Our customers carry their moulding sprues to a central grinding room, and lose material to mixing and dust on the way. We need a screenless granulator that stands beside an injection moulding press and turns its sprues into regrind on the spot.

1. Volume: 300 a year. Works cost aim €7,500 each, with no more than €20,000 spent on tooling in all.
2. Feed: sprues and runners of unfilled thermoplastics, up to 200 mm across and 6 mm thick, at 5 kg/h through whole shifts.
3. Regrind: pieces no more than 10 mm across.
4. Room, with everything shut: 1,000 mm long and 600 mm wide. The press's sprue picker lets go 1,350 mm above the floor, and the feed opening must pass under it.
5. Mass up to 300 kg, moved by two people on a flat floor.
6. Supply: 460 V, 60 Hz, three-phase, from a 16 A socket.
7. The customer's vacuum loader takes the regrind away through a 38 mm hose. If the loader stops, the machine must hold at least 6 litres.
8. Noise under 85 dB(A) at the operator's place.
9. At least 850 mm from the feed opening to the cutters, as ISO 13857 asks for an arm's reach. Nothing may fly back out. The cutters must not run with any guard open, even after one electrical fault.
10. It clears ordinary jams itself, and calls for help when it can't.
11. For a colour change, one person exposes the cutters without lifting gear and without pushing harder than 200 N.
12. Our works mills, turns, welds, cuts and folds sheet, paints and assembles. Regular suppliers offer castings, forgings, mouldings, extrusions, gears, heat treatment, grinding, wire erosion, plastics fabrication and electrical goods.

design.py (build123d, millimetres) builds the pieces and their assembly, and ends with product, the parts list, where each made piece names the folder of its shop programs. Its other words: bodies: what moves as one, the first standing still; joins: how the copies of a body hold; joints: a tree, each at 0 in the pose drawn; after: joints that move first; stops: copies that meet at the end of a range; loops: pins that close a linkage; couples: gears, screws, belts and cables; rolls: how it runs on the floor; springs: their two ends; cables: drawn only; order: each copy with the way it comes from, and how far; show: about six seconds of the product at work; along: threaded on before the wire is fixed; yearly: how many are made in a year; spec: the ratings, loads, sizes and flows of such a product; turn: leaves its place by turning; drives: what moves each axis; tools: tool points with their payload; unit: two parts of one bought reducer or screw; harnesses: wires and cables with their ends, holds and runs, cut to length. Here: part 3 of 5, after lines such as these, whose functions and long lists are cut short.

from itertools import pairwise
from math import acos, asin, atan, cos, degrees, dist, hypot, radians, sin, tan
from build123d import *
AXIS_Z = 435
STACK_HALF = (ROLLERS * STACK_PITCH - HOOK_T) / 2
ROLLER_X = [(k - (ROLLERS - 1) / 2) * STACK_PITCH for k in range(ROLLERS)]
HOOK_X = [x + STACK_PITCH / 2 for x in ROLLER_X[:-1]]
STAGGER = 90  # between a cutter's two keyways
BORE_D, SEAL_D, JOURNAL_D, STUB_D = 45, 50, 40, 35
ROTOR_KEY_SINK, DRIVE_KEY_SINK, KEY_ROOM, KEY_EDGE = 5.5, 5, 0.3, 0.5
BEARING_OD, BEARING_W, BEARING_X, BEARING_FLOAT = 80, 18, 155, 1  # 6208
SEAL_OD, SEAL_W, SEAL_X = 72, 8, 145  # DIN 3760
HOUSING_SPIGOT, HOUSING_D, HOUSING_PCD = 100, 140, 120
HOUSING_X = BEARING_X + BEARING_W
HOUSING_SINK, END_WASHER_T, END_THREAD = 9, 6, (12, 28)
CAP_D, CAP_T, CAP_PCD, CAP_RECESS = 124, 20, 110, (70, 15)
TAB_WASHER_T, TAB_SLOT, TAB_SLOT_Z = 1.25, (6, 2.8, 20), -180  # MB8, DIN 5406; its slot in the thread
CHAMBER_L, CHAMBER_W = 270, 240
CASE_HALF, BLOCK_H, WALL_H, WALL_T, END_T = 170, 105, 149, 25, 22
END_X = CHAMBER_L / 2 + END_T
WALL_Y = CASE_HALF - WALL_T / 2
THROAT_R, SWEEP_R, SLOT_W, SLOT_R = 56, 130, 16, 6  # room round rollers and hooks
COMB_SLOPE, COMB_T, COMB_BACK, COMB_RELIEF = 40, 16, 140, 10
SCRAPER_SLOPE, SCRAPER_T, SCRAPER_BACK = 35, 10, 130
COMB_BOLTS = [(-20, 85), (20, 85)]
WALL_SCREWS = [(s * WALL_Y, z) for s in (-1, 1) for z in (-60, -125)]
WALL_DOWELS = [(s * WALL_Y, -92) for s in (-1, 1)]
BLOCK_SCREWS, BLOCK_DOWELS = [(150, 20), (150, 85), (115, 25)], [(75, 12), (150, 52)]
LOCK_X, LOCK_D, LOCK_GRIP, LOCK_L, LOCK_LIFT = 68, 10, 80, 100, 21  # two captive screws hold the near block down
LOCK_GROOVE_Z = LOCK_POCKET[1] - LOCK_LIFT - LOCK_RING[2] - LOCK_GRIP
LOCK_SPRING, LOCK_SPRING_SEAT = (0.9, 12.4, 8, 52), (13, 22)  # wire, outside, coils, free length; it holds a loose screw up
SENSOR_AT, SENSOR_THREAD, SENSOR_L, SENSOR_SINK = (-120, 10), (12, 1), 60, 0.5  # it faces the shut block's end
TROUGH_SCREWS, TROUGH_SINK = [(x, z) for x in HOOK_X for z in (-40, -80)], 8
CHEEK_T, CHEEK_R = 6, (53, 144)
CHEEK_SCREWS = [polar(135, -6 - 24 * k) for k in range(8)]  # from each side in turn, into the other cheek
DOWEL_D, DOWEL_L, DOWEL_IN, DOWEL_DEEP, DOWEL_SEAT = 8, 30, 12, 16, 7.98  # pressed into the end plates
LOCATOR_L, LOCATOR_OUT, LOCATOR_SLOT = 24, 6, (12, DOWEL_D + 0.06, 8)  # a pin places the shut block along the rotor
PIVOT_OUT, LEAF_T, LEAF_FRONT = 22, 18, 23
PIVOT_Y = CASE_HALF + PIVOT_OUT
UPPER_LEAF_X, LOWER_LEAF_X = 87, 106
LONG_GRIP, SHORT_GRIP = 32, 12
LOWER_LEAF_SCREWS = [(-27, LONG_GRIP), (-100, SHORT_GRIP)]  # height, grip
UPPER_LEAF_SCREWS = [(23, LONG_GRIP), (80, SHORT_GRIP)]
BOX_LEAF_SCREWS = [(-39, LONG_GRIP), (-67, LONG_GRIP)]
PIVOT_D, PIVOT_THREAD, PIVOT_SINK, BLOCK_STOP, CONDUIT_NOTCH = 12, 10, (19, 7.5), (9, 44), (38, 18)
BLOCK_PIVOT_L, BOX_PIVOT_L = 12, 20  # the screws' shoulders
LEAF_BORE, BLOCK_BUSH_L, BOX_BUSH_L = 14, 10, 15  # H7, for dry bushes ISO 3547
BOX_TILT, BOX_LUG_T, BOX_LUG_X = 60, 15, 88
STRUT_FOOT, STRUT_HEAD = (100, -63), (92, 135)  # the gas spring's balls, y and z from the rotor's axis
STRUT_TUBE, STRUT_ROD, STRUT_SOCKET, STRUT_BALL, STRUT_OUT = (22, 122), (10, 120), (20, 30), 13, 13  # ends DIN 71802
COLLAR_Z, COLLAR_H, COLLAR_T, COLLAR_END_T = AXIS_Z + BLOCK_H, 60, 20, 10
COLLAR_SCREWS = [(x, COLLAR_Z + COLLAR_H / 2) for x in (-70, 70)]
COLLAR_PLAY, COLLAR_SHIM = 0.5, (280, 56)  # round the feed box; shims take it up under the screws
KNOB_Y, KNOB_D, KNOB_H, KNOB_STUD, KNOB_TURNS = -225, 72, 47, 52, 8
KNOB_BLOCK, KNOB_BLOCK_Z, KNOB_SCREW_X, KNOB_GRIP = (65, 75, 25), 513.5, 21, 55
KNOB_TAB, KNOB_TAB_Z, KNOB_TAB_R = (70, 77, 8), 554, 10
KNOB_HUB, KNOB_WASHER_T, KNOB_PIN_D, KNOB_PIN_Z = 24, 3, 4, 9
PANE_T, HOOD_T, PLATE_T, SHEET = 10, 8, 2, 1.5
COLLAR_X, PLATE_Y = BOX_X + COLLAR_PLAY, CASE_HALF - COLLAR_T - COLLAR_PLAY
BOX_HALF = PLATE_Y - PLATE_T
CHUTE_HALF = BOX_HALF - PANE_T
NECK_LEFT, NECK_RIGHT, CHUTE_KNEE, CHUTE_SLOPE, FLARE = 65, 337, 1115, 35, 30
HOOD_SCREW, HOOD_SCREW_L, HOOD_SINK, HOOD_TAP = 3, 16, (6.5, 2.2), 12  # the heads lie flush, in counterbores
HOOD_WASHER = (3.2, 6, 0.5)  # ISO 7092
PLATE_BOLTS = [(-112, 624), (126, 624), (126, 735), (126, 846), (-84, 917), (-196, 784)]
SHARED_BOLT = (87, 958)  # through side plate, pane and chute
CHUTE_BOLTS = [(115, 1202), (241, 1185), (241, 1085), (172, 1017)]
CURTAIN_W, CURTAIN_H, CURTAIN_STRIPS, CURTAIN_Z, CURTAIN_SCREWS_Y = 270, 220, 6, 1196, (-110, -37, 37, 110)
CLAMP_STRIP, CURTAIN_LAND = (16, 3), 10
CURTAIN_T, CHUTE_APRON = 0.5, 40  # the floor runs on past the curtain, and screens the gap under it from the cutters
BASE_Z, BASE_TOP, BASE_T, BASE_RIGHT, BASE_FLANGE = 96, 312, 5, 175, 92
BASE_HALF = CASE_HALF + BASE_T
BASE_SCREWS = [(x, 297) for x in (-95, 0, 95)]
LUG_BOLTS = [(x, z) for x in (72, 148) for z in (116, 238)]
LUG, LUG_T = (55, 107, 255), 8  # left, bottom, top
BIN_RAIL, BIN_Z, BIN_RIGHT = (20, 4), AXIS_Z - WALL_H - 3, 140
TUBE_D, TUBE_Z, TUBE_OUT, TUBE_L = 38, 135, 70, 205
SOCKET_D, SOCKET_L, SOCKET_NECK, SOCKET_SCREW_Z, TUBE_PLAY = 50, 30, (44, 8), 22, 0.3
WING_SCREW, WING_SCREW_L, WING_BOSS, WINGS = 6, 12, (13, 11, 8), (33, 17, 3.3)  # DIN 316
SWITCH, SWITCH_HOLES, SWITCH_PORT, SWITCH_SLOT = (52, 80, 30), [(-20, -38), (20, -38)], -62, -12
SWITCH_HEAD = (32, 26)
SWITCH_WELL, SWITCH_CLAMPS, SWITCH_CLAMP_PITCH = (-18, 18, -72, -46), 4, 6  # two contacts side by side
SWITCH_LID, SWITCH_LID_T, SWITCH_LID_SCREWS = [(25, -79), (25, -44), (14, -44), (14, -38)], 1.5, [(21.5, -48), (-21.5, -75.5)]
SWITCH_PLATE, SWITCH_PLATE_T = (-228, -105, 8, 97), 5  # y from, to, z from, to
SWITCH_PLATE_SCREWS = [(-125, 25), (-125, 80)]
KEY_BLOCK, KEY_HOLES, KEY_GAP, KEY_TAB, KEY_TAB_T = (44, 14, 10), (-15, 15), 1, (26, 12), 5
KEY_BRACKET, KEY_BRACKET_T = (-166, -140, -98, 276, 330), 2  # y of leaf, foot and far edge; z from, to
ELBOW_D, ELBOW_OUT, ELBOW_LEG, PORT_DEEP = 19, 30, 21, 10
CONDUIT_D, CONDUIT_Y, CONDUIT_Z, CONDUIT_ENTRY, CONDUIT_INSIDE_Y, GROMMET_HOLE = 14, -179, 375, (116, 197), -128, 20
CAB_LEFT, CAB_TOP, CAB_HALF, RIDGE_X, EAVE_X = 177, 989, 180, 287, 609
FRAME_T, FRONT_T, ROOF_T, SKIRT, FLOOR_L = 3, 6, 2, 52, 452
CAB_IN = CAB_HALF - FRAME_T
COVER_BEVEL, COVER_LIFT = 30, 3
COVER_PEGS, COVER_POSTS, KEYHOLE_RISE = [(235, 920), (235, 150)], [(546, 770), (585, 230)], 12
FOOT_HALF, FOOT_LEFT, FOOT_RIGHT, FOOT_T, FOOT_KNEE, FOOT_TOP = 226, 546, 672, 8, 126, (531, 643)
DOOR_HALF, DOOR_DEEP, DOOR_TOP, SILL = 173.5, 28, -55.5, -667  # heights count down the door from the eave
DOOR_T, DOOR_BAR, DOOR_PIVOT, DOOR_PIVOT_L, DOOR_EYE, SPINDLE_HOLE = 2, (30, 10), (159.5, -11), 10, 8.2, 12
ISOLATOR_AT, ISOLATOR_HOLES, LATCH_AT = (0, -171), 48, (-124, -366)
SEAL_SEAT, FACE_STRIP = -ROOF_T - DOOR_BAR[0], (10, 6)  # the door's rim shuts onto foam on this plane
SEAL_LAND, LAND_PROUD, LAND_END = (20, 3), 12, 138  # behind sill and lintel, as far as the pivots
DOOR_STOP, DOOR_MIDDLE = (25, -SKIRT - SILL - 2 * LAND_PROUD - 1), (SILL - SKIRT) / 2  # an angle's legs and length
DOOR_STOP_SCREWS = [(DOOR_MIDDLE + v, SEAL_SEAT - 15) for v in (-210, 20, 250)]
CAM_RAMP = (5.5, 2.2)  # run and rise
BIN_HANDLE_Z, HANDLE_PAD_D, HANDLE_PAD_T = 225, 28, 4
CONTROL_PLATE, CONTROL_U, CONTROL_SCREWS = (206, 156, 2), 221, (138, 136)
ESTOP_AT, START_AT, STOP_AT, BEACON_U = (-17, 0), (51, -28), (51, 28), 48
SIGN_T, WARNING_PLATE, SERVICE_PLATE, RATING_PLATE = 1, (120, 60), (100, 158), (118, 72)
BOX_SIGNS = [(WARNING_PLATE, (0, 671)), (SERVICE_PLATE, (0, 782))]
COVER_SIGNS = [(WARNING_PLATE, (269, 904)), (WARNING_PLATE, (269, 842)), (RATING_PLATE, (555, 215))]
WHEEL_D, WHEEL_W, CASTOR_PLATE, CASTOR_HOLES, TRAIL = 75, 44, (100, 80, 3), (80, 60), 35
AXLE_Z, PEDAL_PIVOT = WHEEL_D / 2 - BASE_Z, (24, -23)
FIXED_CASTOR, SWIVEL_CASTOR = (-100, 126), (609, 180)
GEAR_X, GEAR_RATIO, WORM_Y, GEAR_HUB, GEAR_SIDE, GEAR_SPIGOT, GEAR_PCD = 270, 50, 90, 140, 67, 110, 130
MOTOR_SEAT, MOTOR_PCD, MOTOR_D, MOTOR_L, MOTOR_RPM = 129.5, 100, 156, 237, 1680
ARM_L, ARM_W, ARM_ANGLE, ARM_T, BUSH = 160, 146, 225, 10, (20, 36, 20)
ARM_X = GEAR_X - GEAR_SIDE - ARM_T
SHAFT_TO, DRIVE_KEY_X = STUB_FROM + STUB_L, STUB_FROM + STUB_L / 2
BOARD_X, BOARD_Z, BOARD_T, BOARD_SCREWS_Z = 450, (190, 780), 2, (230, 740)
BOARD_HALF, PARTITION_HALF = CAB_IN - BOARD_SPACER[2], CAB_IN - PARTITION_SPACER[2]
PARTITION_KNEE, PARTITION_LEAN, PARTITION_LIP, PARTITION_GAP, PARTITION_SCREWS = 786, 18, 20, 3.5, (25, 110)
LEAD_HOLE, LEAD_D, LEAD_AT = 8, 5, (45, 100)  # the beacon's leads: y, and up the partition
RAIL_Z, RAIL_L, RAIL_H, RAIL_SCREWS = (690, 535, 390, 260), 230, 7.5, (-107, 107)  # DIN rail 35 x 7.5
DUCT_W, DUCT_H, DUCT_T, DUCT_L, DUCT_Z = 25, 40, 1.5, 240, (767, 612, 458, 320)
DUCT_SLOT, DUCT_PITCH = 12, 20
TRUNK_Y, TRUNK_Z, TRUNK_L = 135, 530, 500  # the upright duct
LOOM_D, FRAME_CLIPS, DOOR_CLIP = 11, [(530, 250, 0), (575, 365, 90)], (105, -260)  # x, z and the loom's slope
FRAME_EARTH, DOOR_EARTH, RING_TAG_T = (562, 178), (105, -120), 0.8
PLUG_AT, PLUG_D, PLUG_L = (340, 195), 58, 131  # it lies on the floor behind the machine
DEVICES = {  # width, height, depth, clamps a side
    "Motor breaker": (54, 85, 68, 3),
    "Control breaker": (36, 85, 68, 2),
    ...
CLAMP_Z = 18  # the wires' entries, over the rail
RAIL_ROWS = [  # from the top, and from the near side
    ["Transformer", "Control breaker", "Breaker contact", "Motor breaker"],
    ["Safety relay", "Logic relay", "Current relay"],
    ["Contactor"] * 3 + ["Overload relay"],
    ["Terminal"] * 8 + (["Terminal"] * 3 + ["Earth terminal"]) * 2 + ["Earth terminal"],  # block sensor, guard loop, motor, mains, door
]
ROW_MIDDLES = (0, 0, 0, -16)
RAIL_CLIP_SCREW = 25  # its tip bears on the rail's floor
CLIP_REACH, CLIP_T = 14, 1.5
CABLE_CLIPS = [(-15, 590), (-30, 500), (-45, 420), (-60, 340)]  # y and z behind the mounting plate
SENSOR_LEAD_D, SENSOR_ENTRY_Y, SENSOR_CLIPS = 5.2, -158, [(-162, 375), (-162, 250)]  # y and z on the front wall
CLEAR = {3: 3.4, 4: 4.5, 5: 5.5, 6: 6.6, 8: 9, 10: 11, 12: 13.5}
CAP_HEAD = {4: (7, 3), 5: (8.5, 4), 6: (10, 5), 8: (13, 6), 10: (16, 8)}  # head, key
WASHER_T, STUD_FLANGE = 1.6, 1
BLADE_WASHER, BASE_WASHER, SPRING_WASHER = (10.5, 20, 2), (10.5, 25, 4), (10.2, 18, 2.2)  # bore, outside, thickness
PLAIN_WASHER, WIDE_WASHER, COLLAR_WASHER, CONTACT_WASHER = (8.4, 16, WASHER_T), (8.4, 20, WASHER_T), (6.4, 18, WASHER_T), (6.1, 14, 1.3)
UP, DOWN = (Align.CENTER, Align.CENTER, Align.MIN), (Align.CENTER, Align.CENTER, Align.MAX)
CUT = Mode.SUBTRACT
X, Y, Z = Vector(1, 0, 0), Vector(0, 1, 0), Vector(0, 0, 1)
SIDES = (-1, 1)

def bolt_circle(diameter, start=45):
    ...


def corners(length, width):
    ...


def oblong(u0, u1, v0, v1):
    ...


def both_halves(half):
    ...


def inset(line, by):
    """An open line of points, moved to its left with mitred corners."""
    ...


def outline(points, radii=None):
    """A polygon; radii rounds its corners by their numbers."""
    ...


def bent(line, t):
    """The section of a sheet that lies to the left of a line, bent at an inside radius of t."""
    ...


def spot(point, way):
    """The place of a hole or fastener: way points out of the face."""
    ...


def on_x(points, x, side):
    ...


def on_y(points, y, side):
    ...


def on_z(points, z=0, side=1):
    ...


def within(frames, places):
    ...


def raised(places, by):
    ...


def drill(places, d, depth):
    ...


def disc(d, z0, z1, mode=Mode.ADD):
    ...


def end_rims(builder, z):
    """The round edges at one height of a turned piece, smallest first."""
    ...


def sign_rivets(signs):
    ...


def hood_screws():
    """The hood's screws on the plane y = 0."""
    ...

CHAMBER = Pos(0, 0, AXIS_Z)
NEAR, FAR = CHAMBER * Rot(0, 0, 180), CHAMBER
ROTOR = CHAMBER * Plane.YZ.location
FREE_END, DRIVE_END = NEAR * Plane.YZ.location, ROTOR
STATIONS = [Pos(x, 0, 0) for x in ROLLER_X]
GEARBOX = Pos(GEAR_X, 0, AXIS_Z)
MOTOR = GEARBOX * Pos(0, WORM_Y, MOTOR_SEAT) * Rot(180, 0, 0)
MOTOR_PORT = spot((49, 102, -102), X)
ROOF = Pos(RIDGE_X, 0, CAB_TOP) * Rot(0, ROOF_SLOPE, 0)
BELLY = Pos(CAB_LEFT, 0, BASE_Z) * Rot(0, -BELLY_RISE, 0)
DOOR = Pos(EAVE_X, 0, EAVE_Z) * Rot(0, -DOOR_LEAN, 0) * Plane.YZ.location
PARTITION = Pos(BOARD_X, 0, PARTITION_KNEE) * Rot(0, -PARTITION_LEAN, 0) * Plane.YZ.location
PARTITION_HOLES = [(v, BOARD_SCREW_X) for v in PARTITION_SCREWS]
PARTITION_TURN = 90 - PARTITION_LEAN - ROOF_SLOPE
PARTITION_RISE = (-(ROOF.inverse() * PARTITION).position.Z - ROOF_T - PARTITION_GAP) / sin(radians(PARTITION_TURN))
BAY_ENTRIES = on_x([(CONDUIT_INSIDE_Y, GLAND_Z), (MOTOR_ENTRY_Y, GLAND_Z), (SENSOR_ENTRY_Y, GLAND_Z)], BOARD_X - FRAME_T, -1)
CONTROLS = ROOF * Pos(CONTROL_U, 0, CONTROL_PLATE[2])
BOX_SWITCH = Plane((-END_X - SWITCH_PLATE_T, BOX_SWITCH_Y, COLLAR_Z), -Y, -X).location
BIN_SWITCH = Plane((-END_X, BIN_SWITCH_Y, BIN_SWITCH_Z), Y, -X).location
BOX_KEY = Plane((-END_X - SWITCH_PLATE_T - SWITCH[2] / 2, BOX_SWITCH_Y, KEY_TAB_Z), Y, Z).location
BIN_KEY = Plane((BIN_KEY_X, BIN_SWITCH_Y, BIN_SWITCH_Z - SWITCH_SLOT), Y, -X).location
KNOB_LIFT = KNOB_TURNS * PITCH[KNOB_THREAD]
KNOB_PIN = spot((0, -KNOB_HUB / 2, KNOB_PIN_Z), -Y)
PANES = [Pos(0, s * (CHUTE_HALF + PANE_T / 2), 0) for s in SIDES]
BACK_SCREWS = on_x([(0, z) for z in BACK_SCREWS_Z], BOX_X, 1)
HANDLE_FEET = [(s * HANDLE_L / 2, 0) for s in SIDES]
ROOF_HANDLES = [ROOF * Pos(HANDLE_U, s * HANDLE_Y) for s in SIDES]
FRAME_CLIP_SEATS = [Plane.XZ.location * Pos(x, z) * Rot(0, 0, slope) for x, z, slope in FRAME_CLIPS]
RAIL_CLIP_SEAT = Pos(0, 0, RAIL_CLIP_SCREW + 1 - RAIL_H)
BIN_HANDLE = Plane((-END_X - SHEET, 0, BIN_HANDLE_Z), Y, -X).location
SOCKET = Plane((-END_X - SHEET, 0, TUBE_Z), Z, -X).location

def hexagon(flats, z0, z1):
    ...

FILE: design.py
def make_motor_housing():
    """z = 0 is the flange's face; the terminal box faces +y."""
    with BuildPart() as housing:
        with BuildSketch(Plane.XY.offset(-42)):
            Circle(0.44 * MOTOR_D)
            with PolarLocations(0.45 * MOTOR_D, 36):
                Rectangle(15, 3)
        extrude(amount=104 - MOTOR_L)
        disc(150, -60, -42)
        disc(120, -42, 0)
        disc(80, 0, 3)
        with Locations(spot((0, 124, -102), Y)):
            Box(98, 98, 64, align=DOWN)
            Box(101, 101, 7, align=DOWN)  # its lid
            with GridLocations(84, 84, 2, 2):
                disc(8, 0, 2.5)
        drill(on_z(bolt_circle(MOTOR_PCD)), 6, 12)
        drill([MOTOR_PORT], 20, 3 * PORT_DEEP)
        disc(19.2, -MOTOR_L, 3, CUT)
        disc(75.5, -140.1, -59.9, CUT)
    return housing.part


def make_motor_cowl():
    with BuildPart() as cowl:
        disc(MOTOR_D, -MOTOR_L, 62 - MOTOR_L)
        fillet(end_rims(cowl, -MOTOR_L), 8)
        disc(MOTOR_D - 9, 3 - MOTOR_L, 0, CUT)
        with Locations((0, 0, -MOTOR_L)):
            with PolarLocations(42, 18):
                Box(36, 5, 8, mode=CUT)
    return cowl.part


def make_motor_shaft():
    with BuildPart() as shaft:
        disc(19, 20 - MOTOR_L, 40)
        disc(75, -140, -60)  # cage
        disc(120, 20 - MOTOR_L, 24 - MOTOR_L)  # fan
        with Locations((0, 0, 5)):
            Box(6, 12, 30, align=(Align.CENTER, Align.MIN, Align.MIN))
    return shaft.part


# Castors: z = 0 is the top of the plate


def castor_plate():
    length, width, t = CASTOR_PLATE
    with BuildPart() as plate:
        with BuildSketch():
            RectangleRounded(length, width, 6)
        extrude(amount=-t)
        drill(on_z(corners(*CASTOR_HOLES)), CLEAR[8], t)
    return plate.part


def castor_legs(points, radii, axle_x, lean=0):
    cheek = WHEEL_W / 2 + 5
    with BuildPart() as legs:
        with BuildSketch(Plane.XZ.offset(cheek)):
            add(outline(points, radii))
        extrude(amount=-3)
        with BuildSketch(Plane.XZ.offset(cheek)):  # the pressed rib
            with Locations(Pos(axle_x, AXLE_Z) * Rot(0, 0, 90 - lean) * Pos(27, 0)):
                SlotOverall(30, 20)
        extrude(amount=1.5, taper=45)
        with Locations(spot((axle_x, 0, AXLE_Z), -Y)):
            disc(10, 0, cheek)
            disc(16, cheek, cheek + 4)
        fillet(legs.edges().sort_by(Axis.Y)[0], 3)
        mirror(about=Plane.XZ)
    return legs.part


def make_fixed_castor():
    top = -CASTOR_PLATE[2]
    with BuildPart() as castor:
        add(castor_plate())
        add(castor_legs([(29, top), (-29, top), (-29, AXLE_Z + 12), (0, AXLE_Z - 20), (29, AXLE_Z + 12)], {3: 14}, 0))
    return castor.part


def make_castor_wheel():
    with BuildPart() as wheel:
        Cylinder(WHEEL_D / 2, WHEEL_W)
        fillet(wheel.edges().filter_by(GeomType.CIRCLE), 6)
        for s in SIDES:
            disc(52, s * 14, s * WHEEL_W, CUT)
        Cylinder(11, WHEEL_W + 3.6)
        Hole(5.1)
    return wheel.part


def make_swivel_plate():
    with BuildPart() as plate:
        add(castor_plate())
        disc(60, -9, 0)
        disc(12, -19, 0)  # king pin
        disc(20, -19, -17.2)
    return plate.part


def make_swivel_fork():
    leg = [(30, -14), (-30, -14), (-TRAIL - 14, AXLE_Z - 13), (-TRAIL + 8, AXLE_Z - 13), (4, -32), (30, -28)]
    with BuildPart() as fork:
        disc(70, -17, -9.2)
        add(castor_legs(leg, {2: 11, 3: 11, 4: 12}, -TRAIL, 30))
        disc(12.2, -17, 0, CUT)
        with Locations(*on_y([PEDAL_PIVOT], 0, 1)):
            Cylinder(2.5, WHEEL_W + 10)
    return fork.part


def make_brake_pedal():
    """Its origin is its rivet."""
    with BuildPart() as pedal:
        with BuildSketch(Plane.XZ):
            add(bent([(-24, -12), (-8, 0), (12, 0), (24, -6)], 2.5))
        extrude(amount=WHEEL_W / 2, both=True)
        with Locations(Plane.XZ):
            Cylinder(5, WHEEL_W + 3.6)
            Hole(2.6)
    return pedal.part


# Controls: z = 0 is the face of the panel


def make_estop_barrel():
    with BuildPart() as barrel:
        disc(30, 0, 8)
        chamfer(end_rims(barrel, 8), 2)
        disc(25, 0, 26)
        disc(22, -15, 0)
    return barrel.part


def make_estop_head():
    with BuildPart() as head:
        with BuildSketch(Plane.XZ):
            add(outline([(12.6, 14), (15, 14), (15.5, 32), (20, 36), (20, 42), (0, 43), (0, 31), (12.6, 31)], {4: 3}))
        revolve(axis=Axis.Z)
    return head.part


def make_button_barrel():
    with BuildPart() as barrel:
        Cone(15.5, 14.5, 14, align=UP)
        chamfer(end_rims(barrel, 14), 1.5)
        disc(22, -14, 0)
        disc(22.7, 2, 14, CUT)
    return barrel.part


def make_button_cap():
    with BuildPart() as cap:
        disc(22.5, 6, 14)
        fillet(end_rims(cap, 14), 0.8)
    return cap.part


def make_contact_block():
    """Its ring nut screws onto the barrel, against the back of the panel at z = 0."""
    with BuildPart() as block:
        disc(29, -14, 0)
        with Locations((0, 0, -14)):
            Box(30, 30, 6, align=DOWN)
            Box(38, 20, 32, align=DOWN)
        disc(22, -13, 0, CUT)
    return block.part


def make_beacon_base():
    with BuildPart() as base:
        disc(68, 0, 8)
        disc(22, -22, 0)
    return base.part


def make_beacon_lens():
    with BuildPart() as lens:
        with BuildSketch(Plane.XZ):
            add(outline([(32, 8), (35, 8), (35, 29), (32.5, 29), (7, 50), (0, 50), (0, 47), (6, 47), (32, 26)], {2: 1.5, 4: 5}))
        revolve(axis=Axis.Z)
    return lens.part


def make_isolator_plate():
    with BuildPart() as plate:
        with BuildSketch():
            RectangleRounded(72, 72, 4)
        extrude(amount=10)
        with BuildSketch(Plane.XY.offset(10)):  # the legend's field lies within a rim
            RectangleRounded(67, 67, 2)
        extrude(amount=-1, mode=CUT)
        disc(62, 9, 18)
        Hole(4.1)
        with Locations((-31, 0, 14)):  # for a padlock's shackle
            Cylinder(3.5, 10, rotation=(0, 90, 0), mode=CUT)
        drill(on_z(corners(ISOLATOR_HOLES, ISOLATOR_HOLES), 0, -1), 4, 8)
    return plate.part


def make_isolator_handle():
    with BuildPart() as handle:
        with BuildSketch(Plane.XY.offset(18.2)) as rim:
            Circle(31)
            with PolarLocations(38.5, 8, 22.5):
                Circle(10, mode=CUT)
            fillet(rim.vertices(), 3)
        extrude(amount=13.8)
        disc(50, 23, 32, CUT)
        with BuildSketch(Plane.XY.offset(20)):
            RectangleRounded(62, 13, 3)
        extrude(amount=28)
        fillet(handle.edges().group_by(Axis.Z)[-1], 2)
        with Locations((0, 0, 27)):  # for padlocks
            with PolarLocations(28, 3, 210, 180):
                Cylinder(3.5, 10, rotation=(0, 90, 0), mode=CUT)
        disc(8, 0, 20)
    return handle.part


def make_isolator_body():
    with BuildPart() as body:
        Box(60, 60, 4, align=DOWN)
        Box(38, 60, 50, align=DOWN)
        with BuildSketch(Plane((0, 30, -30), X, Y)):  # a shroud round the supply clamps, which stay live
            Rectangle(38, 18)
            Rectangle(35, 10, mode=CUT)
        extrude(amount=6)
        drill(on_z(corners(ISOLATOR_HOLES, ISOLATOR_HOLES)), CLEAR[4], 4)
    return body.part


def make_latch_housing():
    with BuildPart() as housing:
        with BuildSketch():
            RectangleRounded(28, 35, 5)
        extrude(amount=9)
        disc(22, SEAL_SEAT - 2.8, 0)
        Hole(5.1)
    return housing.part


def make_latch_wing():
    with BuildPart() as wing:
        disc(24, 9.2, 13)
        with BuildSketch(Plane.XY.offset(9.2)):
            SlotOverall(36, 7, rotation=90)
        extrude(amount=12)
        disc(15, 9.2, 22)  # the lock's cylinder, and its keyhole
        with Locations((0, 0, 22)):
            Box(1.6, 7.5, 8, align=DOWN, mode=CUT)
        disc(10, SEAL_SEAT - FRAME_T, 10)
        Box(7, 7, 2 * FRAME_T - SEAL_SEAT, align=DOWN)
    return wing.part


def make_latch_cam():
    """Its edges are ramped, and draw the door in against its seal."""
    half, face = 9.5, SEAL_SEAT - FRAME_T
    with BuildPart() as cam:
        with BuildSketch(Plane.XY.offset(face)):
            add(outline(oblong(-45, 10, -half, half), dict.fromkeys(range(4), 5)))
            Rectangle(7, 7, mode=CUT)
        extrude(amount=-FRAME_T)
        with BuildSketch(Plane.YZ):
            Polygon((half - CAM_RAMP[0], face), (half, face - CAM_RAMP[1]), (half, face), align=None)
            mirror(about=Plane.YZ)
        extrude(amount=50, both=True, mode=CUT)
    return cam.part


def switch_port(side):
    """An M16 entry of a guard switch: in its side, or for 0 in its end."""
    width, length, depth = SWITCH
    return Plane((side * width / 2, SWITCH_PORT, depth / 2), Z, X * side).location if side else spot((0, -length, depth / 2), -Y)


def make_guard_switch(*ports):
    """Its back lies on z = 0; the key enters the end at y = 0, or the front."""
    (width, length, depth), (head, neck), wall = SWITCH, SWITCH_HEAD, SWITCH_WELL[-1]
    row = [(k - (SWITCH_CLAMPS - 1) / 2) * SWITCH_CLAMP_PITCH for k in range(SWITCH_CLAMPS)]
    with BuildPart() as switch:
        with BuildSketch() as plan:
            Polygon(*both_halves([(width / 2, -length), (width / 2, -neck - 6), (head / 2, -neck), (head / 2, 0)]), align=None)
            fillet(plan.vertices(), 2)
        extrude(amount=depth)
        with BuildSketch(Plane.XY.offset(depth)):  # the wiring chamber
            add(outline(oblong(*SWITCH_WELL), dict.fromkeys(range(4), 1.5)))
        extrude(amount=3 - depth, mode=CUT)
        drill(on_y([(u, depth / 2) for u in row], wall, -1), 3.2, 7)
        drill(on_z([(u, wall + 4) for u in row], depth), 4.5, 8)
        with Locations((0, 0, depth / 2)):
            Box(20, 48, 4, mode=CUT)
        with Locations((0, SWITCH_SLOT, depth)):
            Box(20, 4, 48, mode=CUT)
        drill(on_z(SWITCH_HOLES, depth), CLEAR[5], depth)
        drill(on_z(SWITCH_LID_SCREWS, depth), 3, 8)
        drill([switch_port(side) for side in ports], 16, PORT_DEEP)
    return switch.part


def make_switch_lid():
    with BuildPart() as lid:
        with BuildSketch() as plan:
            Polygon(*both_halves(SWITCH_LID), align=None)
            fillet(plan.vertices(), 2)
        extrude(amount=SWITCH_LID_T)
        drill(on_z(SWITCH_LID_SCREWS, SWITCH_LID_T), CLEAR[3], SWITCH_LID_T)
    return lid.part


def make_switch_key():
    with BuildPart() as key:
        Box(*KEY_BLOCK, align=DOWN)
        Box(16, 3, KEY_BLOCK[2] + 22, align=DOWN)
        drill(on_z([(u, 0) for u in KEY_HOLES]), 5, KEY_BLOCK[2])
    return key.part

def make_block_sensor():
    """z = 0 is the sensing face."""
    with BuildPart() as sensor:
        disc(SENSOR_THREAD[0], 0, SENSOR_L - 10)
        disc(10.5, 0, SENSOR_L)
        chamfer([*end_rims(sensor, 0), *end_rims(sensor, SENSOR_L)], 0.6)
    return sensor.part


def make_conduit_elbow():
    """The thread points to -z, the mouth to +x."""
    with BuildPart() as elbow:
        with BuildLine(Plane.XZ):
            FilletPolyline((0, 0), (0, ELBOW_OUT), (ELBOW_LEG, ELBOW_OUT), radius=11)
        with BuildSketch():
            Circle(ELBOW_D / 2)
            Circle(CONDUIT_D / 2, mode=CUT)
        sweep()
        disc(23, 0, 5)
        disc(16, -8, 0)
        disc(11, -8, 5, CUT)
    return elbow.part


def make_gland(d, bore, thread):
    with BuildPart() as gland:
        disc(d + 3, 0, 20)
        fillet(end_rims(gland, 20), 2)
        add(hexagon(d + 4, 0, 5))
        disc(d, -thread, 0)
        Hole(bore / 2)
    return gland.part


def make_grommet(hole, bore, t):
    with BuildPart() as grommet:
        disc(hole + 4, 0, 1.5)
        disc(hole + 2, -t - 1.5, -t)
        fillet([*end_rims(grommet, 1.5), *end_rims(grommet, -t - 1.5)], 0.9)
        disc(hole, -t, 0)
        Hole(bore / 2)
    return grommet.part


def make_p_clip(d):
    """What it holds runs along x."""
    with BuildPart() as clip:
        with BuildSketch(Plane.YZ):
            Rectangle(CLIP_REACH + 6, 2 * CLIP_T, align=Align.MIN)
            with Locations((0, d / 2 + CLIP_T)):
                Circle(d / 2 + CLIP_T)
                Circle(d / 2, mode=CUT)
        extrude(amount=6, both=True)
        drill([Pos(0, CLIP_REACH, 2 * CLIP_T)], CLEAR[5], 2 * CLIP_T)
    return clip.part


def make_duct(length, *tees):
    half = DUCT_W / 2
    with BuildPart() as duct:
        with BuildSketch(Plane.YZ):
            bead = [(half + 0.5, DUCT_H), (half + 0.5, DUCT_H - DUCT_T), (half, DUCT_H - DUCT_T)]
            Polygon(*both_halves([(half - DUCT_T, DUCT_T), (half - DUCT_T, DUCT_H), *bead, (half, 0)]), align=None)
        extrude(amount=length / 2, both=True)
        with Locations((0, 0, 8)):
            with GridLocations(DUCT_PITCH, 0, length // DUCT_PITCH - 1, 1):
                Box(DUCT_SLOT, 2 * DUCT_W, DUCT_H, align=UP, mode=CUT)
            for u in tees:  # fingers are broken out where another duct meets it
                with Locations((u, half)):
                    Box(DUCT_W, DUCT_W, DUCT_H, align=UP, mode=CUT)
        drill([Pos(s * (length / 2 - DUCT_PITCH), 0, DUCT_T) for s in SIDES], CLEAR[4], DUCT_T)
    return duct.part


def make_duct_lid(length):
    half = DUCT_W / 2
    with BuildPart() as lid:
        with BuildSketch(Plane.YZ):
            Polygon(*both_halves([(half + u, v) for u, v in ((0.6, 0), (0.6, -1.6), (0, -1.6), (0.6, -4), (1.7, -4), (1.7, 1.2))]), align=None)
        extrude(amount=length / 2, both=True)
    return lid.part


def make_din_rail():
    with BuildPart() as rail:
        with BuildSketch(Plane.YZ):
            line = both_halves([(13.5, 0), (13.5, RAIL_H - 1), (17.5, RAIL_H - 1)])
            Polygon(*line, *reversed(inset(line, 1)), align=None)
        extrude(amount=RAIL_L / 2, both=True)
        drill(on_z([(u, 0) for u in RAIL_SCREWS], 1), CLEAR[4], 1)
    return rail.part


def make_rail_device(name):
    """z = 0 is the face of the rail, which runs along x."""
    width, height, depth, clamps = DEVICES[name]
    with BuildPart() as device:
        with Locations((0, 0, -4)):
            Box(width, height, 0.7 * depth + 4, align=UP)
            Box(width, 0.55 * height, depth + 4, align=UP)
        chamfer(device.edges().filter_by(Axis.X).group_by(Axis.Z)[-1], 1.5)
        Box(width, 32, 4, align=DOWN, mode=CUT)
        Box(width, 35.2, 1.2, align=DOWN, mode=CUT)
        for s in SIDES if clamps else ():
            row = [(k + 0.5) * width / clamps - width / 2 for k in range(clamps)]
            screws, well = on_z([(u, s * 0.39 * height) for u in row], 0.7 * depth), min(7, width / clamps - 1.6)
            drill(on_y([(u, CLAMP_Z) for u in row], s * height / 2, s), 3.2, 8)
            drill(screws, well, 4)
            with Locations(*screws):
                Box(0.8, 0.9 * well, 5, align=DOWN, mode=CUT)
    return device.part


def make_terminal_bar(earthed=False):
    """The current bar between a terminal's two clamping sleeves; an earth terminal's has a foot on the rail."""
    length = DEVICES["Terminal"][1] - 4
    with BuildPart() as bar:
        with Locations((0, 0, CLAMP_Z)):
            Box(2.6, length, 5)
            with Locations((0, 0, 1.5)):
                Box(2.6, length - 16, 5, mode=CUT)
        drill(outside([(0, CLAMP_Z)], length / 2), 2, 8)
        if earthed:
            Box(2, 34, CLAMP_Z - 2, align=UP)
    return bar.part


def make_terminal(earthed=False):
    with BuildPart() as housing:
        add(make_rail_device("Earth terminal" if earthed else "Terminal"))
        add(make_terminal_bar(earthed), mode=CUT)
    return housing.part


def make_breaker(name):
    width, _, depth, poles = DEVICES[name]
    with BuildPart() as breaker:
        add(make_rail_device(name))
        with Locations(Pos(0, 0, depth - 4) * Rot(-30, 0, 0)):  # the toggles, on, and their tie bar
            with GridLocations(width / poles, 0, poles, 1):
                Box(8, 5, 12, align=UP)
            with Locations((0, 0, 12)):
                Box(width - 4, 6, 5)
    return breaker.part


def make_set_relay(name, dials):
    _, _, depth, _ = DEVICES[name]
    with BuildPart() as relay:
        add(make_rail_device(name))
        with GridLocations(0, 18, 1, dials):
            disc(11, depth, depth + 2)
            with Locations((0, 0, depth + 2)):
                Box(8, 1.2, 3, rotation=(0, 0, 45), mode=CUT)
    return relay.part


def make_logic_relay():
    depth = DEVICES["Logic relay"][2]
    with BuildPart() as relay:
        add(make_rail_device("Logic relay"))
        with Locations((-12, 0, depth)):  # display and keys
            Box(38, 26, 1, mode=CUT)
        with Locations((21, 0)):
            with PolarLocations(8, 4):
                disc(6, depth, depth + 1.5)
    return relay.part


def make_contactor():
    with BuildPart() as contactor:
        add(make_rail_device("Contactor"))
        with Locations((0, 0, DEVICES["Contactor"][2])):  # the contact carrier shows in its window
            Box(20, 10, 6, mode=CUT)
            Box(12, 6, 3, align=DOWN)
    return contactor.part


def make_transformer():
    _, height, depth, _ = DEVICES["Transformer"]
    with BuildPart() as transformer:
        add(make_rail_device("Transformer"))
        with Locations((0, 0, depth)):  # vents
            with GridLocations(6, 0, 11, 1):
                Box(2.5, 0.4 * height, 6, mode=CUT)
    return transformer.part


def make_mains_plug():
    """IEC 60309, 16 A, three poles and earth; the cable enters at z = 0."""
    skirt = PLUG_L - 37
    with BuildPart() as plug:
        with BuildSketch(Plane.XZ):
            Polygon((0, 0), (13, 0), (17, 4), (17, 24), (24, 40), (26, skirt - 12), (PLUG_D / 2, skirt - 10), (PLUG_D / 2, skirt),
                    (24.5, skirt), (24.5, PLUG_L), (21.5, PLUG_L), (21.5, skirt), (0, skirt), align=None)
        revolve(axis=Axis.Z)
        for at, d in zip(bolt_circle(26.5), (7, 5, 5, 5)):
            with Locations(at):
                disc(d, skirt, PLUG_L - 1)
    return plug.part


def make_rail_clip():
    with BuildPart() as clip:
        add(make_rail_device("Rail clip"))
        disc(CAP_HEAD[4][0] + 0.5, RAIL_CLIP_SEAT.position.Z - 2, DEVICES["Rail clip"][2], CUT)
        drill([RAIL_CLIP_SEAT], 4, RAIL_CLIP_SCREW)
    return clip.part


# Places of the copies


def outside(points, y):
    """On both sides of the machine, facing out."""
    return on_y(points, -y, -1) + on_y(points, y, 1)


def inside(points, y):
    return on_y(points, -y, 1) + on_y(points, y, -1)


def at_ends(points, x):
    return within([CHAMBER], on_x(points, -x, -1) + on_x(points, x, 1))


def leaf_screws(leaves, screws, grip):
    return within(leaves, on_y([(0, z) for z, g in screws if g == grip], grip - PIVOT_OUT, 1))


def along_door_bars(inward):
    return [DOOR * Pos((LAND_END - CAB_IN) / 2, v, SEAL_SEAT) for v in (SILL + inward, -SKIRT - inward)]


def rail_slots():
    """Name, rail and place of each device; a row stands between two clips."""
    for rail, devices in enumerate(RAIL_ROWS):
        row = ["Rail clip", *devices, "Rail clip"]
        widths = [DEVICES[name][0] for name in row]
        for k, name in enumerate(row):
            yield name, rail, ROW_MIDDLES[rail] + sum(widths[:k]) + (widths[k] - sum(widths)) / 2


COMBS = within([NEAR * Rot(COMB_SLOPE, 0, 0)], STATIONS)
SCRAPERS = within([FAR * Rot(SCRAPER_SLOPE, 0, 0)], STATIONS)
CHEEKS = [CHAMBER * Pos(x, 0) * Rot(0, 0, turn) * Pos((SLOT_W + CHEEK_T) / 2, 0) for x in HOOK_X for turn in (180, 0)]
LOWER_LEAVES = [NEAR * Pos(s * LOWER_LEAF_X, PIVOT_Y) for s in (1, -1)]
UPPER_LEAVES = [NEAR * Pos(s * UPPER_LEAF_X, PIVOT_Y) for s in (1, -1)]
BOX_LEAVES = [Pos(s * LOWER_LEAF_X, PIVOT_Y, COLLAR_Z) for s in SIDES]
LOCK_SCREWS = [CHAMBER * Pos(s * LOCK_X, -WALL_Y, LOCK_GRIP) for s in SIDES]
STRUT_BALLS = [Vector(-END_X - STRUT_OUT, y, AXIS_Z + z) for y, z in (STRUT_FOOT, STRUT_HEAD)]
STRUT_ENDS = [Plane(a, X, b - a).location for a, b in (STRUT_BALLS, STRUT_BALLS[::-1])]
BEARINGS = [FREE_END * Pos(0, 0, BEARING_X), DRIVE_END * Pos(0, 0, BEARING_X + BEARING_FLOAT)]
ARM = ROTOR * Pos(0, 0, ARM_X) * Rot(0, 0, ARM_ANGLE)
KNOB = Pos(0, KNOB_Y, KNOB_TAB_Z + KNOB_TAB[2])
FIXED_CASTORS = [Pos(FIXED_CASTOR[0], s * FIXED_CASTOR[1], BASE_Z) for s in SIDES]
SWIVEL_CASTORS = [Pos(SWIVEL_CASTOR[0], s * SWIVEL_CASTOR[1], BASE_Z) for s in SIDES]
CASTOR_BOLTS = on_z(corners(*CASTOR_HOLES), -CASTOR_PLATE[2], -1)
ESTOP, START, STOP = (CONTROLS * Pos(at) for at in (ESTOP_AT, START_AT, STOP_AT))
BEACON, ISOLATOR, LATCH = ROOF * Pos(BEACON_U, 0), DOOR * Pos(ISOLATOR_AT), DOOR * Pos(LATCH_AT)
RAILS = [Plane((BOARD_X + BOARD_T, 0, z), Y, X).location for z in RAIL_Z]
RAIL_SLOTS = list(rail_slots())
MOTOR_CLIPS = [Plane((BOARD_X, y, z), Z, -X).location for y, z in CABLE_CLIPS]
LEAD_CLIPS = [Plane((CAB_LEFT + FRONT_T, y, z), -Z, X).location for y, z in SENSOR_CLIPS]
DUCTS = [Plane((BOARD_X + BOARD_T, 0, z), Y, X).location for z in DUCT_Z]
TRUNK = Plane((BOARD_X + BOARD_T, TRUNK_Y, TRUNK_Z), Z, X).location
LOOM_CLIPS = [*within([Pos(0, CAB_IN)], FRAME_CLIP_SEATS), DOOR * Plane((*DOOR_CLIP, -DOOR_T - STUD_FLANGE), Y, -Z).location]
EARTH_STUDS = [Plane((FRAME_EARTH[0], CAB_IN, FRAME_EARTH[1]), -Z, -Y).location, DOOR * Plane((*DOOR_EARTH, -DOOR_T), Y, -Z).location]
CLIP_STUD = LOOM_CLIPS[-1] * Pos(0, CLIP_REACH, -STUD_FLANGE)
HANDLE_PADS = within(ROOF_HANDLES, on_z(HANDLE_FEET, -ROOF_T, -1)) + within([BIN_HANDLE], on_z(HANDLE_FEET, -SHEET, -1))
COVER_Y = CAB_HALF + COVER_BEVEL
HOOD_SEATS = raised(within(PANES, hood_screws() + BACK_SCREWS), -HOOD_SINK[1])
CHUTE_WASHERS = outside([SHARED_BOLT], PLATE_Y) + outside(CHUTE_BOLTS, BOX_HALF)
CURTAIN, CURTAIN_HOLES = Pos(NECK_LEFT + SHEET, 0, CURTAIN_Z), [(y, CURTAIN_Z) for y in CURTAIN_SCREWS_Y]
OVER = Rot(180, 0, 0)

PLACES = {
    "Rotor shaft": [ROTOR],
    "Rotor key": [ROTOR * Pos(0, BORE_D / 2 - ROTOR_KEY_SINK)],
    "Roller": [ROTOR * Pos(0, 0, x) * Rot(0, 0, k % 2 * STAGGER) for k, x in enumerate(ROLLER_X)],
    "Hook": [ROTOR * Pos(0, 0, x) * Rot(0, 0, k % 2 * STAGGER) for k, x in enumerate(HOOK_X)],
    "Seal sleeve": raised([FREE_END], STACK_HALF),
    "Bearing inner ring": BEARINGS,
    "Bearing outer ring": BEARINGS,
    "Tab washer": raised([FREE_END], HOUSING_X),
    "Shaft nut": raised([FREE_END], HOUSING_X + TAB_WASHER_T),
    "Shaft seal": raised([FREE_END, DRIVE_END], SEAL_X),
    "Bearing housing": raised([FREE_END, DRIVE_END], END_X),
    "Housing screw": at_ends(bolt_circle(HOUSING_PCD), HOUSING_X - HOUSING_SINK),
    "Bearing cap": raised([FREE_END], HOUSING_X),
    "Cap screw": within([FREE_END], on_z(bolt_circle(CAP_PCD, 0), HOUSING_X + CAP_T)),
    "Free end plate": [CHAMBER * Pos(-END_X, 0)],
    "Drive end plate": [CHAMBER * Pos(END_X, 0)],
    "Near wall": [NEAR],
    "Far wall": [FAR],
    "Near block": [NEAR],
    "Far block": [FAR],
    "Case screw": at_ends(WALL_SCREWS + BLOCK_SCREWS, END_X - END_T / 2),
    "Dowel": at_ends(WALL_DOWELS + BLOCK_DOWELS, CHAMBER_L / 2 - DOWEL_IN),
    "Trough rib": [CHAMBER * Pos(x, 0) for x in HOOK_X],
    "Trough cheek": CHEEKS,
    "Cheek screw": within(CHEEKS, on_x(CHEEK_SCREWS[::2], CHEEK_T / 2, 1)),
    "Trough screw": within([CHAMBER], outside(TROUGH_SCREWS, CASE_HALF - TROUGH_SINK)),
    "Drive end comb": COMBS[:1],
    "Comb": COMBS[1:-1],
    "Free end comb": COMBS[-1:],
    "Comb washer": within(COMBS, on_z(COMB_BOLTS)),
    "Comb bolt": within(COMBS, on_z(COMB_BOLTS, BLADE_WASHER[2])),
    "Scraper": SCRAPERS,
    "Scraper washer": within(SCRAPERS, on_z(COMB_BOLTS, SCRAPER_T)),
    "Scraper bolt": within(SCRAPERS, on_z(COMB_BOLTS, SCRAPER_T + BLADE_WASHER[2])),
    "Left leaf": LOWER_LEAVES[:1],
    "Right leaf": LOWER_LEAVES[1:],
    "Upper leaf": UPPER_LEAVES,
    "Box leaf": BOX_LEAVES,
    "Block bush": raised([eye * OVER for eye in at_ends([(-PIVOT_Y, 0)], LOWER_LEAF_X - LEAF_T / 2)], -BLOCK_BUSH_L),
    "Box bush": at_ends([(PIVOT_Y, BLOCK_H)], LOWER_LEAF_X - BOX_BUSH_L / 2),
    "Long leaf screw": [*leaf_screws(UPPER_LEAVES, UPPER_LEAF_SCREWS, LONG_GRIP), *leaf_screws(LOWER_LEAVES, LOWER_LEAF_SCREWS, LONG_GRIP),
                        *leaf_screws(BOX_LEAVES, BOX_LEAF_SCREWS, LONG_GRIP)],
    "Short leaf screw": leaf_screws(UPPER_LEAVES, UPPER_LEAF_SCREWS, SHORT_GRIP) + leaf_screws(LOWER_LEAVES, LOWER_LEAF_SCREWS, SHORT_GRIP),
    "Block pivot": at_ends([(-PIVOT_Y, 0)], UPPER_LEAF_X + LEAF_T / 2 + BLOCK_PIVOT_L),
    "Block stop screw": at_ends([(-PIVOT_Y - BLOCK_STOP[0], BLOCK_STOP[1])], UPPER_LEAF_X + LEAF_T / 2),
    "Lock screw": LOCK_SCREWS,
    "Lock ring": raised(LOCK_SCREWS, LOCK_GROOVE_Z),
    "Lock spring": raised(LOCK_SCREWS, -LOCK_SPRING_SEAT[1]),
    "Locating pin": [NEAR * Pos(0, WALL_Y, LOCATOR_OUT - LOCATOR_L)],
    "Knob block": [Pos(0, -CASE_HALF, KNOB_BLOCK_Z)],
    "Knob block screw": on_y([(s * KNOB_SCREW_X, KNOB_BLOCK_Z) for s in SIDES], -CASE_HALF - KNOB_GRIP, -1),
    "Drive spacer": raised([ROTOR], HOUSING_X + BEARING_FLOAT),
    "Drive key": [ROTOR * Pos(0, STUB_D / 2 - DRIVE_KEY_SINK, DRIVE_KEY_X)],
    "End washer": raised([ROTOR], GEAR_X + GEAR_HUB / 2),
    "End bolt": raised([ROTOR], GEAR_X + GEAR_HUB / 2 + END_WASHER_T),
    "Gearbox housing": [GEARBOX],
    "Gearbox wheel": [GEARBOX],
    "Gearbox worm": [MOTOR],
    "Motor housing": [MOTOR],
    "Motor cowl": [MOTOR],
    "Motor shaft": [MOTOR],
    "Motor gland": [MOTOR * MOTOR_PORT],
    "Motor bolt": within([MOTOR], on_z(bolt_circle(MOTOR_PCD), 10)),
    "Torque arm": [ARM],
    "Arm screw": within([ARM], on_z(bolt_circle(GEAR_PCD), 0, -1)),
    "Arm bush": [ARM * Pos(ARM_L, 0, (ARM_T - BUSH[2]) / 2)],
    "Torque pin": [ARM * Pos(ARM_L, 0, END_X - ARM_X)],
    "Collar side": within([NEAR, FAR], [Pos(0, CASE_HALF - COLLAR_T / 2, BLOCK_H)]),
    "Collar end": [Pos(COLLAR_X + COLLAR_END_T / 2, 0, COLLAR_Z)],
    "Collar ear": [Pos(-COLLAR_X - COLLAR_END_T / 2, 0, COLLAR_Z)],
    "Collar lug": [Pos(s * BOX_LUG_X, PIVOT_Y, COLLAR_Z) for s in SIDES],
    "Collar shim": [Pos(0, s * (PLATE_Y + COLLAR_PLAY / 2), COLLAR_Z + COLLAR_H / 2) for s in SIDES],
    "Knob tab": [Pos(0, -CASE_HALF, KNOB_TAB_Z)],
    "Key tab": [BOX_KEY],
    "Box pivot": at_ends([(PIVOT_Y, BLOCK_H)], BOX_LUG_X + BOX_LUG_T / 2 + BOX_PIVOT_L),
    "Stud spacer": within([CHAMBER], on_x([STRUT_HEAD], -COLLAR_X - COLLAR_END_T, -1)),
    "Ball stud": within([CHAMBER], on_x([STRUT_FOOT, STRUT_HEAD], -END_X, -1)),
    "Gas spring rod": STRUT_ENDS[:1],
    "Gas spring tube": STRUT_ENDS[1:],
    "Knob washer": [KNOB],
    "Star knob": raised([KNOB], KNOB_WASHER_T),
    "Knob spindle": raised([KNOB], KNOB_WASHER_T),
    "Knob pin": within(raised([KNOB], KNOB_WASHER_T), [KNOB_PIN]),
    "Keeper nut": [Pos(0, KNOB_Y, KNOB_TAB_Z - KNOB_LIFT) * OVER],
    "Pane": PANES,
    "Hood": [Pos()],
    "Box back": [Pos()],
    "Hood washer": HOOD_SEATS,
    "Hood screw": raised(HOOD_SEATS, HOOD_WASHER[2]),
    "Near side plate": [Pos(0, PLATE_T / 2 - PLATE_Y)],
    "Far side plate": [Pos(0, PLATE_Y - PLATE_T / 2)],
    "Near chute side": [Pos(0, -CHUTE_HALF)],
    "Far chute side": [Pos(0, CHUTE_HALF)],
    "Chute floor": [Pos()],
    "Chute front": [Pos()],
    "Chute lip": [Pos()],
    "Pane washer": inside(PLATE_BOLTS, CHUTE_HALF),
    "Plate screw": inside(PLATE_BOLTS, CHUTE_HALF - WASHER_T),
    "Plate washer": outside(PLATE_BOLTS, PLATE_Y),
    "Plate nut": outside(PLATE_BOLTS, PLATE_Y + WASHER_T),
    "Chute screw": inside([SHARED_BOLT, *CHUTE_BOLTS], CHUTE_HALF - SHEET),
    "Chute washer": CHUTE_WASHERS,
    "Chute nut": raised(CHUTE_WASHERS, WASHER_T),
    "Collar washer": outside(COLLAR_SCREWS, CASE_HALF),
    "Collar screw": outside(COLLAR_SCREWS, CASE_HALF + WASHER_T),
    "Collar nut washer": inside(COLLAR_SCREWS, CHUTE_HALF),
    "Collar nut": inside(COLLAR_SCREWS, CHUTE_HALF - WASHER_T),
    "Curtain": [CURTAIN],
    "Curtain clamp": [CURTAIN * Pos(CURTAIN_T, 0)],
    "Curtain screw": on_x(CURTAIN_HOLES, NECK_LEFT + SHEET + CURTAIN_T + CLAMP_STRIP[1], 1),
    "Curtain nut": on_x(CURTAIN_HOLES, NECK_LEFT, -1),
    "Warning plate": [Pos(x, -y, z) for signs, y in ((BOX_SIGNS, PLATE_Y), (COVER_SIGNS, COVER_Y)) for size, (x, z) in signs if size == WARNING_PLATE],
    "Service plate": [Pos(x, -PLATE_Y, z) for _, (x, z) in BOX_SIGNS[1:]],
    "Rating plate": [Pos(x, -COVER_Y, z) for _, (x, z) in COVER_SIGNS[2:]],
    "Box rivet": on_y(sign_rivets(BOX_SIGNS), -PLATE_Y - SIGN_T, -1),
    "Cover rivet": on_y(sign_rivets(COVER_SIGNS), -COVER_Y - SIGN_T, -1),
    "Near base side": [Pos()],
    "Far base side": [Pos()],
    "Bin rail": [Pos(-END_X, s * (CASE_HALF - BIN_RAIL[0] / 2), BIN_Z) for s in SIDES],
    "Base washer": outside(BASE_SCREWS, BASE_HALF),
    "Base spring washer": outside(BASE_SCREWS, BASE_HALF + BASE_WASHER[2]),
    "Base screw": outside(BASE_SCREWS, BASE_HALF + BASE_WASHER[2] + SPRING_WASHER[2]),
    "Lug washer": outside(LUG_BOLTS, BASE_HALF),
    "Lug bolt": outside(LUG_BOLTS, BASE_HALF + WASHER_T),
    "Bin trough": [Pos(-END_X, 0)],
    "Bin front": [Pos(-END_X, 0)],
    "Bin back": [Pos(BIN_RIGHT, 0)],
    "Suction tube": [Pos(-END_X - TUBE_OUT, 0, TUBE_Z) * Plane.YZ.location],
    "Tube socket": [SOCKET],
    "Wing screw": [SOCKET * Plane((TUBE_D / 2 + WING_SCREW_L, 0, SOCKET_SCREW_Z), Y, X).location],
    "Key bracket": [Pos()],
    "Handle": [*ROOF_HANDLES, BIN_HANDLE],
    "Handle pad": HANDLE_PADS,
    "Handle screw": raised(HANDLE_PADS, HANDLE_PAD_T),
    "Switch plate": [CHAMBER * Pos(-END_X, 0)],
    "Switch plate screw": within([CHAMBER], on_x(SWITCH_PLATE_SCREWS, -END_X - SWITCH_PLATE_T, -1)),
    "Box switch": [BOX_SWITCH],
    "Bin switch": [BIN_SWITCH],
    "Box switch lid": raised([BOX_SWITCH], SWITCH[2]),
    "Bin switch lid": raised([BIN_SWITCH], SWITCH[2]),
    "Lid screw": within([BOX_SWITCH, BIN_SWITCH], on_z(SWITCH_LID_SCREWS, SWITCH[2] + SWITCH_LID_T)),
    "Box switch screw": within([BOX_SWITCH], on_z(SWITCH_HOLES, SWITCH[2])),
    "Bin switch screw": within([BIN_SWITCH], on_z(SWITCH_HOLES, SWITCH[2])),
    "Switch key": [BOX_KEY, BIN_KEY],
    "Key screw": [key * Pos(u, 0, t) for key, t in ((BOX_KEY, KEY_TAB_T), (BIN_KEY, KEY_BRACKET_T)) for u in KEY_HOLES],
    "Conduit elbow": [BOX_SWITCH * switch_port(1) * Rot(0, 0, 90), BIN_SWITCH * switch_port(-1) * Rot(0, 0, 190)],
    "Conduit gland": [BIN_SWITCH * switch_port(0)],
    "Base grommet": on_y([CONDUIT_ENTRY], -BASE_HALF, -1),
    "Wall grommet": on_x([(CONDUIT_INSIDE_Y, CONDUIT_ENTRY[1])], CAB_LEFT + FRONT_T, 1),
    "Near side frame": [Pos(0, FRAME_T / 2 - CAB_HALF)],
    "Far side frame": [Pos(0, CAB_HALF - FRAME_T / 2)],
    "Front wall": [Pos(CAB_LEFT, 0)],
    "Cabinet floor": [BELLY],
    "Gland plate": [Pos()],
    "Loop gland": BAY_ENTRIES[:1],
    "Loop gland nut": raised([BAY_ENTRIES[0] * OVER], FRAME_T),
    "Bay gland": BAY_ENTRIES[1:2],
    "Bay gland nut": raised([BAY_ENTRIES[1] * OVER], FRAME_T),
    "Block sensor": within([CHAMBER], on_x([SENSOR_AT], CHAMBER_L / 2 + SENSOR_SINK, 1)),
    "Sensor nut": within([CHAMBER], on_x([SENSOR_AT], END_X, 1)),
    "Lead clip": LEAD_CLIPS,
    "Lead clip screw": within(LEAD_CLIPS, [Pos(0, CLIP_REACH, 2 * CLIP_T)]),
    "Lead gland": BAY_ENTRIES[2:],
    "Lead gland nut": raised([BAY_ENTRIES[2] * OVER], FRAME_T),
    "Partition": [PARTITION],
    "Partition seal": [PARTITION * Pos(0, PARTITION_RISE) * Rot(-PARTITION_TURN, 0, 0) * Pos(0, PARTITION_LIP / 2)],
    "Partition screw": within([PARTITION], [hole for s in SIDES for hole in on_x(PARTITION_HOLES, s * (PARTITION_HALF - BOARD_T), -s)]),
    "Partition spacer": within([PARTITION], [hole for s in SIDES for hole in on_x(PARTITION_HOLES, s * CAB_IN, -s)]),
    "Partition nut": within([PARTITION], [hole for s in SIDES for hole in on_x(PARTITION_HOLES, s * CAB_HALF, s)]),
    "Lead grommet": [PARTITION * Pos(LEAD_AT)],
    "Roof": [Pos()],
    "Near lug": [Pos(0, LUG_T / 2 - CASE_HALF)],
    "Far lug": [Pos(0, CASE_HALF - LUG_T / 2)],
    "Door bar": [DOOR * Pos(0, SILL), DOOR * Pos(0, DOOR_BAR[1] - SKIRT)],
    "Foot plate": [Pos(SWIVEL_CASTOR[0], 0, BASE_Z)],
    "Foot back": [Pos()],
    "Foot front": [Pos()],
    "Foot cap": [Pos(0, s * (FOOT_HALF - FRAME_T / 2)) for s in SIDES],
    "Near cover": [Pos(0, SHEET - COVER_Y)],
    "Far cover": [Pos(0, COVER_Y - SHEET)],

    "Cover peg": inside(COVER_PEGS, CAB_HALF),
    "Cover post": inside(COVER_POSTS, CAB_HALF),
    "Cover washer": inside(COVER_POSTS, CAB_IN),
    "Cover screw": inside(COVER_POSTS, CAB_IN - CONTACT_WASHER[2]),
    "Door": [DOOR],
    "Door seal": [DOOR],
    "Door pivot": within([DOOR], on_y([DOOR_PIVOT], SILL + DOOR_PIVOT_L, 1) + on_y([DOOR_PIVOT], -SKIRT - DOOR_PIVOT_L, -1)),
    "Door washer": [DOOR * place for y in (SILL, SILL + WASHER_T, DOOR_TOP, DOOR_TOP + WASHER_T) for place in on_y([DOOR_PIVOT], y, 1)],
    "Door stop": [DOOR],
    "Stop seal": [DOOR * Pos(FACE_STRIP[0] / 2 + 0.5 - CAB_IN, DOOR_MIDDLE, SEAL_SEAT) * Rot(0, 0, 90)],
    "Seal land": along_door_bars(LAND_PROUD - SEAL_LAND[0] / 2),
    "Land seal": along_door_bars(LAND_PROUD - FACE_STRIP[0] / 2),
    "Door stop screw": within([DOOR], on_x(DOOR_STOP_SCREWS, FRAME_T - CAB_IN, 1)),
    "Door stop nut": within([DOOR], on_x(DOOR_STOP_SCREWS, -CAB_HALF, -1)),
    "Latch housing": [LATCH],
    "Latch wing": [LATCH],
    "Latch cam": [LATCH],
    "Latch nut": raised([LATCH * OVER], DOOR_T),
    "Isolator plate": [ISOLATOR],
    "Isolator handle": [ISOLATOR],
    "Isolator body": raised([ISOLATOR], -DOOR_T),
    "Isolator screw": within([ISOLATOR], on_z(corners(ISOLATOR_HOLES, ISOLATOR_HOLES), -DOOR_T - 4, -1)),
    "Control plate": [CONTROLS],
    "Control screw": within([CONTROLS], on_z(corners(*CONTROL_SCREWS))),
    "Control nut": within([CONTROLS], on_z(corners(*CONTROL_SCREWS), -CONTROL_PLATE[2] - ROOF_T, -1)),
    "Emergency disc": [ESTOP],
    "Emergency stop barrel": raised([ESTOP], 1),
    "Emergency stop head": raised([ESTOP], 1),
    "Emergency stop contacts": raised([ESTOP], -CONTROL_PLATE[2]),
    "Start barrel": [START],
    "Start button": [START],
    "Start contacts": raised([START], -CONTROL_PLATE[2]),
    "Stop barrel": [STOP],
    "Stop button": [STOP],
    "Stop contacts": raised([STOP], -CONTROL_PLATE[2]),
    "Beacon base": [BEACON],
    "Beacon lens": [BEACON],
    "Beacon nut": raised([BEACON * OVER], ROOF_T),
